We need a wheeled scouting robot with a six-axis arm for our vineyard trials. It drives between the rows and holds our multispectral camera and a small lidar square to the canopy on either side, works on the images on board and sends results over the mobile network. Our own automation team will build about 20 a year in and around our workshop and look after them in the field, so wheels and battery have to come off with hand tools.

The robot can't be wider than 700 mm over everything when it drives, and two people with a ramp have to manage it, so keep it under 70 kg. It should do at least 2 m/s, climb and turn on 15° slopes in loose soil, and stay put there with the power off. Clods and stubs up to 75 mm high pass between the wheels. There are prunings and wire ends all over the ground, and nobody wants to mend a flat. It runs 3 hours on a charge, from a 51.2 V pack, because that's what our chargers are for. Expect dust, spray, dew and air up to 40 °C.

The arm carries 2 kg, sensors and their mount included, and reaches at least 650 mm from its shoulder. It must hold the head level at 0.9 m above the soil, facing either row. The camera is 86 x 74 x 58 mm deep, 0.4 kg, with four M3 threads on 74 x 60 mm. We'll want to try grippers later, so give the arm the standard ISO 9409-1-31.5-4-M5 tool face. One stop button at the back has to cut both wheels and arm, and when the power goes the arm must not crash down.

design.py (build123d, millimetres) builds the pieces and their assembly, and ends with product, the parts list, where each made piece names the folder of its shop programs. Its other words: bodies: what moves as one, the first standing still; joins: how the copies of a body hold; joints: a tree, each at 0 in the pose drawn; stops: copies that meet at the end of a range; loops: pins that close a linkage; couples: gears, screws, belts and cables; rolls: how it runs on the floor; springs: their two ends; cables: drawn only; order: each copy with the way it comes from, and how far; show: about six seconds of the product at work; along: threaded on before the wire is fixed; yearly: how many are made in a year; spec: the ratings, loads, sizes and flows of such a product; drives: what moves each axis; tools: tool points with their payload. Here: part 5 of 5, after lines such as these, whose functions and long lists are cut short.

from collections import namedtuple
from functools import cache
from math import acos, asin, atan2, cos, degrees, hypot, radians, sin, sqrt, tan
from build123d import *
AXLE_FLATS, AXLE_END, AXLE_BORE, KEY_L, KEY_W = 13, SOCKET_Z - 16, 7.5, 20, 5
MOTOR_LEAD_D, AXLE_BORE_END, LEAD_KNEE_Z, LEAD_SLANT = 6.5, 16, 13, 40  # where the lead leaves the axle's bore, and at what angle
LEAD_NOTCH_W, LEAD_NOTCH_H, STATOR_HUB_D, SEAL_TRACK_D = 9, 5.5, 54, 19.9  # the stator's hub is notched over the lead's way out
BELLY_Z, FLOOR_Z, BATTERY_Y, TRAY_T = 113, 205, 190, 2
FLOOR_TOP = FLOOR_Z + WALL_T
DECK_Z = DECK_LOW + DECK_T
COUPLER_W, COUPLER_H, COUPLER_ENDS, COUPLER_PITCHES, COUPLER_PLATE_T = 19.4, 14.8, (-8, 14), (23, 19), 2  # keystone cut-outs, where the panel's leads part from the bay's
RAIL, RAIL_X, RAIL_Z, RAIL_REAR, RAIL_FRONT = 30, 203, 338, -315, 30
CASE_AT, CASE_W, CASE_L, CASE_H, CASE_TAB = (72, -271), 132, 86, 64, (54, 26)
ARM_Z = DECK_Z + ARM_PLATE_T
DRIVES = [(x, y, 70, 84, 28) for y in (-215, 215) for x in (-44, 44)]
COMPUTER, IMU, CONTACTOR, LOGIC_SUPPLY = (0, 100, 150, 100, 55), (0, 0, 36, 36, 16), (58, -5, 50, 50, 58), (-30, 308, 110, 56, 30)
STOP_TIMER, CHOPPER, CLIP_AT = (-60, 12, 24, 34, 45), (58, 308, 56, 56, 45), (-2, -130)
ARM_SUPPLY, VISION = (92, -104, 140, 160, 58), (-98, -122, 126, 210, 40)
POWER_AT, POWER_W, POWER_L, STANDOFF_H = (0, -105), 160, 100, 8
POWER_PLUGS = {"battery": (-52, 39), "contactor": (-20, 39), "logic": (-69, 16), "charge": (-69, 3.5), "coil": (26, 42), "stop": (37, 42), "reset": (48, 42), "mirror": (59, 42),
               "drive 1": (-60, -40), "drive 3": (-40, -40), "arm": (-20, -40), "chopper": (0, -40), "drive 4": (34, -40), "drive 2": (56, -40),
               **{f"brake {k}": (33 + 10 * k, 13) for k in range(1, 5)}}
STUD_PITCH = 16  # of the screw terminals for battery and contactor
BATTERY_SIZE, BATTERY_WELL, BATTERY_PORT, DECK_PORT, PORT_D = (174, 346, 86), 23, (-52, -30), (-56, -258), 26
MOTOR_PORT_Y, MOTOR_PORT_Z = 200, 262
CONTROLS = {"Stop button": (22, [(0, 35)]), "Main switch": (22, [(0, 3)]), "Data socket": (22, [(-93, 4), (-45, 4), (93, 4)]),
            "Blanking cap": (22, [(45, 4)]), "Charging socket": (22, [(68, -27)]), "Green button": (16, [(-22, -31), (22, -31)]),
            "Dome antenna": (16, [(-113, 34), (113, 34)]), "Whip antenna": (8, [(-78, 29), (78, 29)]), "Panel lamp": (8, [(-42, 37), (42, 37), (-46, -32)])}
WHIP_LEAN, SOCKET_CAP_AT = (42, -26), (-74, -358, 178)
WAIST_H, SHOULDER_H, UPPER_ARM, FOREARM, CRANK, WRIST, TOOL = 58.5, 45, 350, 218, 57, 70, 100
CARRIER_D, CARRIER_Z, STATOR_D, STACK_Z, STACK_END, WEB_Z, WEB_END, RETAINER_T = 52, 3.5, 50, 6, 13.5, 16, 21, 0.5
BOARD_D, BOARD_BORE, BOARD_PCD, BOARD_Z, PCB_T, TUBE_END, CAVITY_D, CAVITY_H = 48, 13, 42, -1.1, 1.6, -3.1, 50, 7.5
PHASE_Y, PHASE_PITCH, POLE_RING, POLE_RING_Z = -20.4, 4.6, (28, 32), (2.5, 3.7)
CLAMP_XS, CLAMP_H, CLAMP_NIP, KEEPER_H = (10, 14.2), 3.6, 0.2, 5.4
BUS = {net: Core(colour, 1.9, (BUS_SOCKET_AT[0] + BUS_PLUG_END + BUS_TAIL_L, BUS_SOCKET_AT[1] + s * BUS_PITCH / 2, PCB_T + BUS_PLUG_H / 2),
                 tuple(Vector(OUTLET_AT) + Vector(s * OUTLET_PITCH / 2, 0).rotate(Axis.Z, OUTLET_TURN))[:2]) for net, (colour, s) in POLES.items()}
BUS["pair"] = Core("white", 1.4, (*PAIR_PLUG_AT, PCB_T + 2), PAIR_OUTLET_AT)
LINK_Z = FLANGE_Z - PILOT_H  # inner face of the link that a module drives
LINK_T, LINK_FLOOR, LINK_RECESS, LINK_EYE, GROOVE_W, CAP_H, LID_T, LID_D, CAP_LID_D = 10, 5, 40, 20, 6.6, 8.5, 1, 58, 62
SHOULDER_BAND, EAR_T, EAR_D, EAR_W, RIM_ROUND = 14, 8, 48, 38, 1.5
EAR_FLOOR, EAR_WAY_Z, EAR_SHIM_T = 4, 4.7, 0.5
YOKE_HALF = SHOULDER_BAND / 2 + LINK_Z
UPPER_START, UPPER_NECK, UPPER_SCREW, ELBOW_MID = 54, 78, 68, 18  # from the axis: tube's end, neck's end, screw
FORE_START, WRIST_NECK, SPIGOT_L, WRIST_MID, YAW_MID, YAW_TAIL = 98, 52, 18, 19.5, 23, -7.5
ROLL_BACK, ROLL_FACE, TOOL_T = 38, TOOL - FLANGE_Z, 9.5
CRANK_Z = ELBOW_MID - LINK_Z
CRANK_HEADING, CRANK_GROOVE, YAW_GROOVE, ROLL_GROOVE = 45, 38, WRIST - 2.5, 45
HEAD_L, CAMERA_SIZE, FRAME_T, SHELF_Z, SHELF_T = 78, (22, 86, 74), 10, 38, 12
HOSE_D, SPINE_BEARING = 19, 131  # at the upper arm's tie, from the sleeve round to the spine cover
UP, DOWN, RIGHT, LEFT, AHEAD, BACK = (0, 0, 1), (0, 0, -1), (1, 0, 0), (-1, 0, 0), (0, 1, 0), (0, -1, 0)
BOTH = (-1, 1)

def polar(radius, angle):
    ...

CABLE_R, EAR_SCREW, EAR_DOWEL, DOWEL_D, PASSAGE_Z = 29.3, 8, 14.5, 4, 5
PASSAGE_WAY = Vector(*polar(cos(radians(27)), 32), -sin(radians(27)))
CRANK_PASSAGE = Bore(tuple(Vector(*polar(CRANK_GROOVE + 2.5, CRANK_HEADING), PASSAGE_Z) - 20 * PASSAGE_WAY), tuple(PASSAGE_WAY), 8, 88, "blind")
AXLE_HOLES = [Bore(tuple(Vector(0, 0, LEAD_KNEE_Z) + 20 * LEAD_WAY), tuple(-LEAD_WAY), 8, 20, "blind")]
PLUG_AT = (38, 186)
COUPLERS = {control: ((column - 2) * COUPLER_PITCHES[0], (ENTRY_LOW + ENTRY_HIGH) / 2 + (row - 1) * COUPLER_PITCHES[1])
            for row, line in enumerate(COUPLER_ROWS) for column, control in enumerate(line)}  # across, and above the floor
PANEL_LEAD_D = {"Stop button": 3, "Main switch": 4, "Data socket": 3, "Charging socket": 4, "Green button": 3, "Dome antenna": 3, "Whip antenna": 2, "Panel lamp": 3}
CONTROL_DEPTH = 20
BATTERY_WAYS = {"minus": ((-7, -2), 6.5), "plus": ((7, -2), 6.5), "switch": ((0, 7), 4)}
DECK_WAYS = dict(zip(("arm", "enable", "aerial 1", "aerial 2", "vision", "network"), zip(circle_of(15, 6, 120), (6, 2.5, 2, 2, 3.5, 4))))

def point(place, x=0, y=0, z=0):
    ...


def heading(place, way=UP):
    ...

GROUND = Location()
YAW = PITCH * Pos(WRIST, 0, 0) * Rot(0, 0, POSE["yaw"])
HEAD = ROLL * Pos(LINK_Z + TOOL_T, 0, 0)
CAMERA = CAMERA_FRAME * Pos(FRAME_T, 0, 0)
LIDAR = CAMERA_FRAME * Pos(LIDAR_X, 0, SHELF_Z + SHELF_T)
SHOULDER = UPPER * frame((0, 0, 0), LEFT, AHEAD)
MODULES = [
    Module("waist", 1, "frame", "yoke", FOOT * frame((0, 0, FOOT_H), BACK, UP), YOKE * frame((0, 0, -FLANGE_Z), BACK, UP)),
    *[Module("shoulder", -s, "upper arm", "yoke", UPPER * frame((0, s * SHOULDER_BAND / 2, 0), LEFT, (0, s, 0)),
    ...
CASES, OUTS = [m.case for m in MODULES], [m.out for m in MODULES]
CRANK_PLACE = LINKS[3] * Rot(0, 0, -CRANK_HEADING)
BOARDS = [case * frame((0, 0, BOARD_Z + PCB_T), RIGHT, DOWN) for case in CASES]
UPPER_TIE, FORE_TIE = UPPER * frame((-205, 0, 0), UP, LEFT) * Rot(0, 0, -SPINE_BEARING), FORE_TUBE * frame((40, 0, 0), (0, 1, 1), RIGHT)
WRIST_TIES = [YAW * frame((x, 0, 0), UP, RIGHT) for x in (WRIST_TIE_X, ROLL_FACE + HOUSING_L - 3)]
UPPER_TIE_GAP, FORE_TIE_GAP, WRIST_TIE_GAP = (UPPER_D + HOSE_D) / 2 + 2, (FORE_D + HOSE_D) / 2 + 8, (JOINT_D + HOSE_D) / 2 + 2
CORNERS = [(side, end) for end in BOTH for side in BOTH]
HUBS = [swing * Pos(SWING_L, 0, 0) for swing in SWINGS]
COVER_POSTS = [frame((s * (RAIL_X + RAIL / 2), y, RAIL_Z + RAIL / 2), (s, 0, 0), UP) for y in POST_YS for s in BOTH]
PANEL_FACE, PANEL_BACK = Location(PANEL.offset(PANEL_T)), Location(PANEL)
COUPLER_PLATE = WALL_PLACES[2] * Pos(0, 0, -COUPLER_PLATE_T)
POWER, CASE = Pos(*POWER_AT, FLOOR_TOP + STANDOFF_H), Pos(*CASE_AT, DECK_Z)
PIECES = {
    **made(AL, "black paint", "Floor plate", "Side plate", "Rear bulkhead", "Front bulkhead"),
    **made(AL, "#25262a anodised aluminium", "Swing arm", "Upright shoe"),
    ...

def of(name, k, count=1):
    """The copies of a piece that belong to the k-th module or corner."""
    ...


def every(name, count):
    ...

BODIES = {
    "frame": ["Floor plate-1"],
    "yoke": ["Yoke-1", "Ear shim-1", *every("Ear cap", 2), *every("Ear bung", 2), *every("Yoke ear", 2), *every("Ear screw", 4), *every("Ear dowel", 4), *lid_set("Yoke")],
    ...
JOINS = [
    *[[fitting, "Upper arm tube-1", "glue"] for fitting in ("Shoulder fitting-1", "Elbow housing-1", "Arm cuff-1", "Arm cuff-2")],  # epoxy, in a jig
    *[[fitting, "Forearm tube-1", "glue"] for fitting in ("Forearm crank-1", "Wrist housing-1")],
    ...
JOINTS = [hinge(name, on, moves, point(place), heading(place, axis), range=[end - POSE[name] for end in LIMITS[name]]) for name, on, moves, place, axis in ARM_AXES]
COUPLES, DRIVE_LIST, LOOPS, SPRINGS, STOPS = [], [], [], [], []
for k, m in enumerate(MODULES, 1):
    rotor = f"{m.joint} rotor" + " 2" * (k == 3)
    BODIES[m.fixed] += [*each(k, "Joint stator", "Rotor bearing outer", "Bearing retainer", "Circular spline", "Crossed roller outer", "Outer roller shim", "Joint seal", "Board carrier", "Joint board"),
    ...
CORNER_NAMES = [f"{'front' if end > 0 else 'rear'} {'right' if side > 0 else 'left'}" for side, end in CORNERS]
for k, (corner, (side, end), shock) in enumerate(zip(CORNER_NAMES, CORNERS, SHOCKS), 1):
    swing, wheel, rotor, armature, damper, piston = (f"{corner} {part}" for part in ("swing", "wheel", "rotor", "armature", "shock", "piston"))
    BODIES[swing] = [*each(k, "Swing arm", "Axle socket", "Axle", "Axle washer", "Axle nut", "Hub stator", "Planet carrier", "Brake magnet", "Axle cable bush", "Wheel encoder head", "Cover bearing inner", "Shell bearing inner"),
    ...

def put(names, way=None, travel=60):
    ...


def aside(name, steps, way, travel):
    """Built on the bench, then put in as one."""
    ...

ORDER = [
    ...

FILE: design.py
    *[step for k, post in enumerate(COVER_POSTS, 1) for step in (
        *aside(f"cover post {k}", [put(of("Cover post", k)), put(of("Cover insert", k), UP)], heading(post, RIGHT), 60),
        put(of("Slot washer", k), heading(post, RIGHT)), put(of("Slot screw", k), heading(post, RIGHT)))],
    put("Clear cover-1", UP, 20), put(every("Cover screw", 4), UP)]


# ---------------------------------------------------------------- cables
def run(body, place, *spots):
    return [(body, point(place, *spot)) for spot in spots]


def legs_of(stops):
    return [(Vector(b[1]) - Vector(a[1])).normalized() for a, b in zip(stops, stops[1:])]


def laid(d, colour, through):
    return {"d": d, "finish": f"{colour} rubber", "through": [[body, [round(v, 3) for v in at], [round(v, 3) for v in way]] for body, at, way in through]}


def cable(d, colour, *runs):
    """A cable through its points; at each one it heads midway between the legs that meet there."""
    stops = [stop for part in runs for stop in part]
    legs = legs_of(stops)
    ways = [legs[0], *((a + b).normalized() for a, b in zip(legs, legs[1:])), legs[-1]]
    return laid(d, colour, [(*stop, way) for stop, way in zip(stops, ways)])


def wire(d, colour, *runs):
    """A cable that runs straight, and takes each corner on a radius of three diameters, or as near to that as the next corner lets it."""
    stops = [stop for part in runs for stop in part]
    legs = legs_of(stops)
    through = [(*stops[0], legs[0])]
    backs = [0, *(3 * d * tan(radians(a.get_angle(b) / 2)) for a, b in zip(legs, legs[1:])), 0]
    room = [(Vector(b[1]) - Vector(a[1])).length / (u + v + 0.2) for a, b, u, v in zip(stops, stops[1:], backs, backs[1:])]
    for k, ((body, corner), a, b) in enumerate(zip(stops[1:], legs, legs[1:]), 1):
        back = backs[k] * min(1, room[k - 1], room[k])
        through += [(body, Vector(corner) - a * back, a), (body, Vector(corner) + b * back, b)] if back > 0.5 else [(body, corner, (a + b).normalized())]
    return laid(d, colour, through + [(*stops[-1], legs[-1])])


def beside(stops, side):
    """The way of one core of a bundle, which starts so far off the bundle's middle."""
    legs = legs_of(stops)
    way = []
    for (body, at), a, b in zip(stops, legs[:1] + legs, legs + legs[-1:]):
        mitre = (a + b).normalized()
        way.append((body, Vector(at) + side - a * (side.dot(mitre) / a.dot(mitre))))
        side -= mitre * (2 * side.dot(mitre))
    return way


def lead(d, colour, *spots):
    return cable(d, colour, run("frame", GROUND, *spots))


def at_power(plug):
    """From a terminal of the power board, straight up."""
    return [point(POWER, *POWER_PLUGS[plug], z) for z in (PCB_T + 2, 32)]


def joined(*lengths):
    return {**lengths[0], "through": [stop for length in lengths for stop in length["through"]]}


def panel_lead(name, k):
    """From a control to its coupler, by a hairpin across the hood that lets the panel be held 150 mm off."""
    (x, y), d = CONTROLS[name][1][k], PANEL_LEAD_D[name]
    start, end = point(PANEL_FACE, x, y, -CONTROL_DEPTH), point(COUPLER_PLATE, *COUPLERS[name, k], COUPLER_ENDS[1])
    lane, far, level = end[1] - 13, 0.6 * x + (-92 if x > 0 else 92), (start[2] + end[2]) / 2
    out = 4 * d if start[2] > end[2] else -4 * d
    return wire(d, "red" if name == "Charging socket" else "grey",
                run("frame", GROUND, start, (x, lane, start[2]), (far, lane, level + out), (far, lane, level - out), (end[0], lane, end[2]), end))


def from_coupler(name, k=0):
    return [point(COUPLER_PLATE, *COUPLERS[name, k], COUPLER_ENDS[0] - out) for out in (0, 18)]


def atop(box, dx=0, dy=0):
    """Down onto the top of a box on the floor."""
    return [(box[0] + dx, box[1] + dy, FLOOR_TOP + box[4] + z) for z in (18, 0)]


# The bus: two cores of 1.5 mm2 and a twisted pair, fine-stranded, in ETFE that stands rubbing. They lie loose, so that they wind round each other in a joint.
BUNDLE_R, LOOP_X, LOOP_LOW, LOOP_Z, GROOVE_Z, ENTRY_Z = 1.1, -14, 5.5, 7.8, LINK_Z + (LINK_FLOOR + LINK_T) / 2, -4.5
SHOULDER_BOARDS = SHOULDER_BAND + 2 * (BOARD_Z + PCB_T)


def in_case(k, *spots):
    return run(MODULES[k - 1].fixed, CASES[k - 1], *spots)


def over_board(k, *spots):
    return run(MODULES[k - 1].fixed, BOARDS[k - 1], *spots)


def inlet(k, core):
    """From its plug toward the board's rim."""
    x, y, z = core.inlet
    return over_board(k, core.inlet, *([(x + 2.5, y, z)] if core is BUS["pair"] else [(x + 9, y, z), (x + 10.5, y / 4 - 3, z + 2.5)]))


def outlet(k, core):
    """From its hole, under the clamp and round a slack loop toward the cable tube."""
    (x, y), z = core.outlet, PCB_T + core.d / 2
    return over_board(k, (x, y, z), (CLAMP_XS[0] - 1.5, y, z), (2, y, LOOP_LOW), (LOOP_X, y, LOOP_LOW), (LOOP_X, y + 14, LOOP_Z))


def inlet_from_tube(k, core):
    """The first shoulder board is fed through its own cable tube."""
    x, y, z = core.inlet
    turn_x, back = (x + 5, y + 10) if core is BUS["pair"] else (x + 10, y - 13)
    return over_board(k, core.inlet, (turn_x, y, z), (turn_x, back, SHOULDER_BOARDS / 2))


def through_joint(k, *beyond):
    """Through the hollow joint to the link that it drives."""
    return over_board(k, (0, 0, LOOP_Z)) + in_case(k, (0, 0, 6)) + run(MODULES[k - 1].driven, OUTS[k - 1], (0, 0, 36), *beyond)


def down_the_wall(k, top):
    return in_case(k, (CABLE_R, 0, top), (CABLE_R, 0, ENTRY_Z))


def bus(start, way, end, *lay):
    """The three cores from board to board; lay is the bearing of each in the bundle."""
    across = Plane((0, 0, 0), x_dir=heading(CASES[start[1] - 1], AHEAD), z_dir=legs_of(way)[0])
    return [wire(core.d, core.colour, start[0](start[1], core), beside(way, across.from_local_coords(polar(BUNDLE_R, angle))), end[0](end[1], core)[::-1] if end else [])
            for core, angle in zip(BUS.values(), lay)]


def across_shoulder(core, lane):
    """From the outlet of one shoulder board to the inlet of the other, which faces it: a whole turn, so that it is plugged and clamped in view before the bore is shut."""
    return wire(core.d, core.colour, outlet(3, core)[:-1], over_board(3, (LOOP_X, lane, LOOP_Z + 0.6), (BOARD_PCD / 2, lane, LOOP_Z + 0.6)), inlet_from_tube(2, core)[1::-1])


YOKE_WAY_Z, YAW_GROOVE_X, JACKET_END = LINK_Z + PASSAGE_Z, GROOVE_Z - WRIST_MID, (28, 0, ENTRY_Z)

ARM_BUS = [
    cable(4.5, "black", run("frame", Pos(0, 0, ARM_Z), (PLUG_AT[0] - 17, PLUG_AT[1], 6), (8, 176, 8), (24, 140, 9), (16, 121, 8.5)), in_case(1, (36, 0, ENTRY_Z), JACKET_END)),
    *bus((inlet, 1), in_case(1, (26, 0, ENTRY_Z), JACKET_END), None, 270, 150, 30),
    *bus((outlet, 1), through_joint(1, (0, 0, YOKE_WAY_Z), (YOKE_HALF + EAR_WAY_Z, 0, YOKE_WAY_Z)) + through_joint(3, (0, 0, LINK_Z + EAR_WAY_Z))[::-1], (inlet_from_tube, 3), 150, 30, 270),
    *[across_shoulder(core, lane) for core, lane in zip(BUS.values(), (7, 5, 9))],
    *bus((outlet, 2), over_board(2, (0, 4.8, LOOP_Z), (17, 4.8, LOOP_Z)) + run("upper arm", SHOULDER, (28, 0, 0), (120, 0, 0)) + in_case(4, (60, 0, ELBOW_MID - 7)) + down_the_wall(4, ELBOW_MID - 7), (inlet, 4), 120, 240, 0),
    *bus((outlet, 4), through_joint(4, (0, 0, GROOVE_Z)) + run("forearm", CRANK_PLACE, *[Vector(CRANK_PASSAGE.at) + PASSAGE_WAY * s for s in (17, 76)], (FORE_START + 10, CRANK, CRANK_Z))
         + in_case(5, (60, 0, WRIST_MID - 7)) + down_the_wall(5, WRIST_MID - 7), (inlet, 5), 30, 150, 270),
    *bus((outlet, 5), through_joint(5, (0, 0, GROOVE_Z)) + in_case(6, (YAW_GROOVE_X, 8.5, YAW_MID - 0.5)) + down_the_wall(6, YAW_MID - 1.5), (inlet, 6), 270, 30, 150),
    *bus((outlet, 6), through_joint(6, (0, 0, GROOVE_Z), (ROLL_GROOVE + 2, 0, GROOVE_Z)), (inlet, 7), 270, 30, 150)]
PHASE_LEADS = [cable(1.4, colour, run(m.fixed, m.case, *[(k * PHASE_PITCH, -PHASE_Y, z) for z in (BOARD_Z + PCB_T, STACK_Z)]))
               for m in MODULES for k, colour in enumerate(("red", "black", "white"), -1)]
LEAD_BEND = AXLE_HOLES[0].at  # in the stator's notch, from where it runs out to the windings
MOTOR_LEADS = [wire(MOTOR_LEAD_D, "black", run(f"{corner} swing", hub, (0, STATOR_HUB_D / 2 + 1, LEAD_BEND[2]), LEAD_BEND, (0, -0.4, LEAD_KNEE_Z), (0, 0, -10), (0, 0, AXLE_END - 28)),
                    run("frame", GROUND, (s * 121, e * MOTOR_PORT_Y, 195), (s * 121, e * MOTOR_PORT_Y, MOTOR_PORT_Z), (s * 64, e * MOTOR_PORT_Y, MOTOR_PORT_Z),
                        (s * 64, e * MOTOR_PORT_Y, FLOOR_TOP + DRIVES[0][4]))) for corner, hub, (s, e) in zip(CORNER_NAMES, HUBS, CORNERS)]
WELL_Z, LUG_Z = BELLY_Z + BATTERY_SIZE[2] - BATTERY_WELL, FLOOR_TOP + STANDOFF_H + PCB_T + 11


def at_stud(plug, side):
    return (POWER_AT[0] + POWER_PLUGS[plug][0] + side * STUD_PITCH / 2, POWER_AT[1] + POWER_PLUGS[plug][1], LUG_Z)


def out_of_well(name, top):
    """From a plug in the battery's well, round a loop that lets the pack down, and up through the floor."""
    (dx, dy), _ = BATTERY_WAYS[name]
    x, y, z = BATTERY_PORT[0] + dx, BATTERY_PORT[1] + dy, WELL_Z + 4
    back, far = BATTERY_PORT[0] + 56 - dx, BATTERY_PORT[1] + 88 - dx
    return [(back, BATTERY_PORT[1] - 15, z), (back, far, z), (x, far, z), (x, y, z), (x, y, top)]


def battery_lead(pole, side, colour):
    return wire(BATTERY_WAYS[pole][1], colour, run("frame", GROUND, *out_of_well(pole, LUG_Z + 1), at_stud("battery", side)))


def contactor_lead(side):
    (x, y, z), top = at_stud("contactor", side), atop(CONTACTOR, 12 * side)[1]
    return wire(6.5, "red", run("frame", GROUND, (x, y, z), (x, y + 24, z), (x, y + 24, 296), (*top[:2], 296), top))


BAY_LEADS = [
    battery_lead("plus", 1, "red"), battery_lead("minus", -1, "black"), *map(contactor_lead, BOTH),
    lead(3, "black", *at_power("coil"), (10, -30, 268), (-30, -4, 256), (STOP_TIMER[0] + STOP_TIMER[2] / 2, 0, 250)),
    lead(3, "grey", *at_power("mirror"), (CONTACTOR[0], CONTACTOR[1] - CONTACTOR[3] / 2, 262)),
    lead(3, "black", (CONTACTOR[0] - CONTACTOR[2] / 2, 8, 250), (STOP_TIMER[0] + STOP_TIMER[2] / 2, 8, 250)),
    lead(3, "grey", (STOP_TIMER[0], STOP_TIMER[1] + STOP_TIMER[3] / 2, 250), (STOP_TIMER[0] + 10, COMPUTER[1] - COMPUTER[3] / 2, 250)),
    lead(6, "red", *at_power("chopper"), (40, -110, 304), (78, -40, 312), (78, 170, 304), (70, 275, 288), *atop(CHOPPER)),
    *[lead(3, "black", *at_power(f"brake {k}"), *([(box[0] / 2 + 20, -140, 284)] if box[1] < 0 else [(60 + k, -40, 322), (box[0] - 20, 150, 300)]), *atop(box, -20, 15))
      for k, box in enumerate(DRIVES, 1)],
    *[lead(7, "red", *at_power(f"drive {k}"), (box[0], -170 if box[1] < 0 else -95, 280 if box[1] < 0 else 318), *[(box[0], -50, 322), (box[0], 150, 312)] * (box[1] > 0), *atop(box))
      for k, box in enumerate(DRIVES, 1)],
    lead(5, "red", *at_power("logic"), (-72, -60, 296), (-24, 30, 305), (-34, 270, 285), *atop(LOGIC_SUPPLY, -14)),
    lead(5, "red", *atop(LOGIC_SUPPLY)[::-1], (0, 200, 296), *atop(COMPUTER, 0, 38)),
    *[lead(4, "grey", *atop(a, 20, -15)[::-1], ((a[0] + b[0]) / 2 + 20, (a[1] + b[1]) / 2, high), *atop(b, 20, 15))  # CAN, from drive to drive
      for a, b, high in ((COMPUTER, DRIVES[3], 295), (DRIVES[3], DRIVES[2], 272), (DRIVES[2], DRIVES[0], 330), (DRIVES[0], DRIVES[1], 270))],
    lead(3, "grey", *atop(IMU)[::-1], (0, COMPUTER[1] - COMPUTER[3] / 2, 255)),
    *[lead(3, "grey", *from_coupler(name, k), (POWER_PLUGS[plug][0], -160, 295), *at_power(plug)[::-1]) for name, k, plug in (("Stop button", 0, "stop"), ("Green button", 1, "reset"))],
    wire(4, "grey", run("frame", GROUND, *out_of_well("switch", 290), (BATTERY_PORT[0] + 16, -150, 290), *from_coupler("Main switch")[::-1])),
    lead(4, "red", *from_coupler("Charging socket"), (-50, -140, 292), *at_power("charge")[::-1]),
    *[lead(3, "grey", *from_coupler(name, k), (0.5 * CONTROLS[name][1][k][0], -20, 328), *atop(COMPUTER, 0.5 * CONTROLS[name][1][k][0], -38))
      for name, count in (("Data socket", 3), ("Dome antenna", 2), ("Green button", 1), ("Panel lamp", 3)) for k in range(count)]]
ROUTER_PORT = [(CASE_AT[0] - CASE_W / 2 - 14, CASE_AT[1], 17), (CASE_AT[0] - 49, CASE_AT[1], 17)]
ISOLATOR_Z = RAIL_Z + RAIL + 14


def over_deck(*spots):
    return [(x, y, DECK_Z + z) for x, y, z in spots]


DECK_LOOP = [(*DECK_PORT, DECK_Z + 4), (*DECK_PORT, 334), (78, DECK_PORT[1], 334), (78, -205, 326), (-60, -205, 326), (-60, -175, 326)]


def deck_lead(name, colour, below, above):
    """Under the shell it lies in a loop, which gives the 250 mm that the deck needs to be tipped up off the fuses."""
    spot, d = DECK_WAYS[name]
    return joined(lead(d, colour, *below), wire(d, colour, beside(run("frame", GROUND, *DECK_LOOP), Vector(spot))[::-1]), lead(d, colour, *above))


DECK_LEADS = [  # the isolator lies ahead of the arm converter, so that nothing can part the joints from its braking clamp
    deck_lead("arm", "red", [*at_power("arm"), (-38, -130, 292), (-56, -146, 322)],
              [*over_deck((-70, -252, 30), (-94, -253, 38), (-140, -252, 16), (-184, -228, 10)), (-RAIL_X, -190, ISOLATOR_Z), (-RAIL_X, -174, ISOLATOR_Z)]),
    lead(6, "red", (-RAIL_X + 14, -160, ISOLATOR_Z), *over_deck((-174, -176, 13), (-172, -215, 18), (-152, -241, 22), (-110, -243, 24), (-45, -234, 44), (-15, -190, 48), (22, -155, 39))),
    lead(6, "red", *over_deck((50, ARM_SUPPLY[1] + ARM_SUPPLY[3] / 2, 20), (50, 0, 18), (50, 40, 12), (55, 90, 19), (66, 135, 26), (84, 165, 26), (74, 184, 19)), (PLUG_AT[0] + 17, PLUG_AT[1], ARM_Z + 6)),
    deck_lead("enable", "black", [*atop(STOP_TIMER)[::-1], (-74, -40, 312)], over_deck((-58, -250, 46), (-14, -215, 46), (22, -175, 29))),
    deck_lead("vision", "red", [*atop(LOGIC_SUPPLY, 14)[::-1], (0, 270, 285), (14, 20, 325), (-40, -110, 326)], over_deck((-50, -246, 28), (-58, -227, 26))),
    deck_lead("network", "white", [*atop(COMPUTER, -60)[::-1], (-70, 0, 318), (-66, -100, 322)], over_deck((-60, -241, 22), (-72, -227, 24))),
    *[deck_lead(f"aerial {k + 1}", "black", [*from_coupler("Whip antenna", k), (-14, -170, 300), (-28, -148, 312), (-48, -150, 320)],
                over_deck((-46, -266, 18), *[(x, y - 3, z + 3 * k - 2) for x, y, z in ROUTER_PORT])) for k in (0, 1)],
    lead(4, "white", *over_deck((-35, -205, 22), (-20, -225, 26), (-24, -258, 20), *[(x, y + 2, z) for x, y, z in ROUTER_PORT])),
    lead(4, "white", *over_deck((-35, -40, 19), (0, -25, 49), (22, 20, 34), (30, 80, 14), (25, 160, 15)), (26, PLUG_AT[1] - 8, ARM_Z + 6)),
    lead(4, "white", *over_deck((-35, -90, 26), (-8, -70, 54), (12, -20, 39), (38, 70, 15), (46, 150, 16), (48, 186, 27), (32, 232, 20))),
    cable(3, "black", run("frame", PANEL_FACE, (109, 4, 3), (118, 2, 4), (130, -16, 6), (138, -40, 10), (120, -32, 14), (103, -6, 14))),  # the right socket's lanyard
    lead(3, "black", point(PANEL_FACE, -77, 4, 3), (SOCKET_CAP_AT[0], SOCKET_CAP_AT[1] - 5, 270), (SOCKET_CAP_AT[0], SOCKET_CAP_AT[1] - 7, 230),
         (SOCKET_CAP_AT[0], SOCKET_CAP_AT[1] - 7, SOCKET_CAP_AT[2] + 16))]  # the cap's lanyard
SLEEVE_START, SLEEVE_END, DECK = (-62, -62, VISION[4] + 11), (ROLL_FACE + 45, 0, WRIST_TIE_GAP), Pos(0, 0, DECK_Z)
# It bows out at the wrist by the length that full pitch takes, and can draw 70 mm more through the loose forearm tie from its loop at the elbow
SLEEVE = cable(HOSE_D, "#e4e4e0", run("frame", DECK, SLEEVE_START, (-98, -15, 53), (-106, 34, 82), (-96, 42, 142)),
               run("upper arm", DECK, (-62, 75, 226)), run("upper arm", UPPER_TIE, (UPPER_TIE_GAP, 0, 0)), run("upper arm", DECK, (33, 113, 384)),
               run("forearm", DECK, (57, 109, 468), (70, 261, 562)), run("forearm", FORE_TIE, (FORE_TIE_GAP, 0, 0)), run("forearm", DECK, (91, 329, 610)),
               run("pitch link", DECK, (88, 436, 614)), run("yaw link", DECK, (132, 461, 612)), run("yaw link", WRIST_TIES[0], (WRIST_TIE_GAP, 0, 0)), run("yaw link", YAW, SLEEVE_END))
HEAD_LEADS = [  # their loops are the slack for the waist and for the twist
    lead(6, "white", *over_deck(SLEEVE_START, (-28, -78, 48), (-12, -100, 18), *[(CLIP_AT[0] - 10, CLIP_AT[1] + dy, 4.5) for dy in (14, 6, -6, -14)], (-16, -162, 14), (-35, -172, 22))),
    cable(6, "black", run("yaw link", YAW, SLEEVE_END), run("head", HEAD, (10, -20, 38), (24, -40, 14), (42, -42, 14), (42, -26, 44)), run("head", LIDAR, (-42, -4, 12), (-23, 0, 12))),
    *[cable(d, colour, run("yaw link", YAW, SLEEVE_END), run("head", HEAD, (0, -34 - dy, 46), (16, -60 - dy, 12), (40, -62 - dy, -34), (64, -50 - dy, -74)),
            run("head", CAMERA, (2, -34 + dy, -86), (13, -24 + 2 * dy, -68), (13, -22 + 2 * dy, -CAMERA_SIZE[2] / 2))) for d, colour, dy in ((6, "#2f78b8", 5), (5, "black", 0))]]
CABLES = ARM_BUS + PHASE_LEADS + MOTOR_LEADS + BAY_LEADS + [panel_lead(*control) for control in COUPLERS] + DECK_LEADS + [SLEEVE] + HEAD_LEADS

product = {
    "name": "Vineyard scouting rover with six-axis arm",
    "yearly": 20,
    "pieces": PIECES, "bodies": BODIES, "joins": JOINS, "joints": JOINTS, "couples": COUPLES, "loops": LOOPS, "springs": SPRINGS, "stops": STOPS, "drives": DRIVE_LIST,
    "rolls": {"along": [0, 1, 0], "wheels": [[f"{corner} wheel", f"Tyre-{k}"] for k, corner in enumerate(CORNER_NAMES, 1)]},
    "tools": [{"on": "Tool flange-1", "at": point(HEAD), "payload_kg": 2}],  # the rated load, of which the sensor head takes 0.7 kg
    # Rails:  51.2 V, 60 A from the battery to the power board: 10 mm2 on 85 A screw terminals. The main switch works the 5 mA input of the battery's protection board.
    #         51.2 V traction, 60 A: power board, contactor (10 mm2), then a 20 A fuse, a 30 A plug and 2.5 mm2 each to four wheel drives, braking chopper and arm isolator.
    #         24 V, 20 A, 30 A for seconds: arm isolator (its 10 A breaker is the bus's 20 A), arm converter, arm plug, then from board to board in 1.5 mm2, chained with RS-485.
    #         Each board has a keyed XT30 inlet, a 10 A fuse and a suppressor ahead of its bridge, and a TVS array at its RS-485 socket.
    #         12 V, 12 A: 5 A fuse, logic converter, then both computers, which feed router, lidars, camera and lamps.
    #         51.2 V control: 2 A fuse, stop button, stop relay, then precharge resistor, stop timer, contactor coil, and each wheel drive's brake supply and torque-off input.
    #         58.4 V, 5 A charge: charging socket, 7.5 A fuse and blocking diode on the power board, so that the socket is dead.
    # Hub motors 1 to 4, with Hall sensors, encoder and brake: wheel drives 1 to 4, by the cable through each axle; the drives share CAN with the control computer.
    #         They brake with 18 N m at most, which keeps the rear wheels down.
    # Joint motors 1 to 7, 10 A peak: the joint board behind each, by three leads soldered from the rear; both encoder chips are on that board.
    #         The arm has no brakes. Without 24 V, outside 17.6 to 27.8 V, or on a reset, each board opens its bridge and its damper FETs join the phases through 0.43 ohm each.
    #         A stop from 180 degrees a second then draws 10 A, and the arm sinks at about 30 degrees a second, or 45 with the rated load.
    #         The last board's bus outlet is left free for a gripper.
    # Stop button: its two contacts in series feed the stop relay. Opened, they at once drop the contactor, which cuts wheels and arm, switch the arm converter off and close the wheel brakes.
    #         The right green button resets the relay, through the contactor's mirror contact; the stop timer then allows 0.5 s of precharge, and tells the control computer.
    # Every lead of the rear panel is plugged into a coupler in the bulkhead, and goes on from there.
    # Vision computer: camera and canopy lidar through the sleeve, navigation lidar, router, the arm's RS-485. Control computer: inertial unit and panel sockets.
    "cables": CABLES,
    "order": ORDER,
    "show": [{"move": {"roll": 450}, "seconds": 1.5},
             {"move": {"waist": -50, "shoulder": 14, "elbow": 38, "pitch": -48, "yaw": 50}, "seconds": 1.3},
             {"move": {"shoulder": -22, "elbow": -22, "pitch": 42, "twist": 90}, "seconds": 1.3},
             {"move": {"roll": 900, "waist": 100, "shoulder": -10, "elbow": 10, "pitch": 0, "yaw": 82, "twist": 0}, "seconds": 1.8},
             {"move": {"waist": 0, "shoulder": 0, "elbow": 0, "yaw": 0}, "seconds": 1.3}],
    "spec": {"grams": 60000, "volts": 51.2, "run_hours": 3},
}
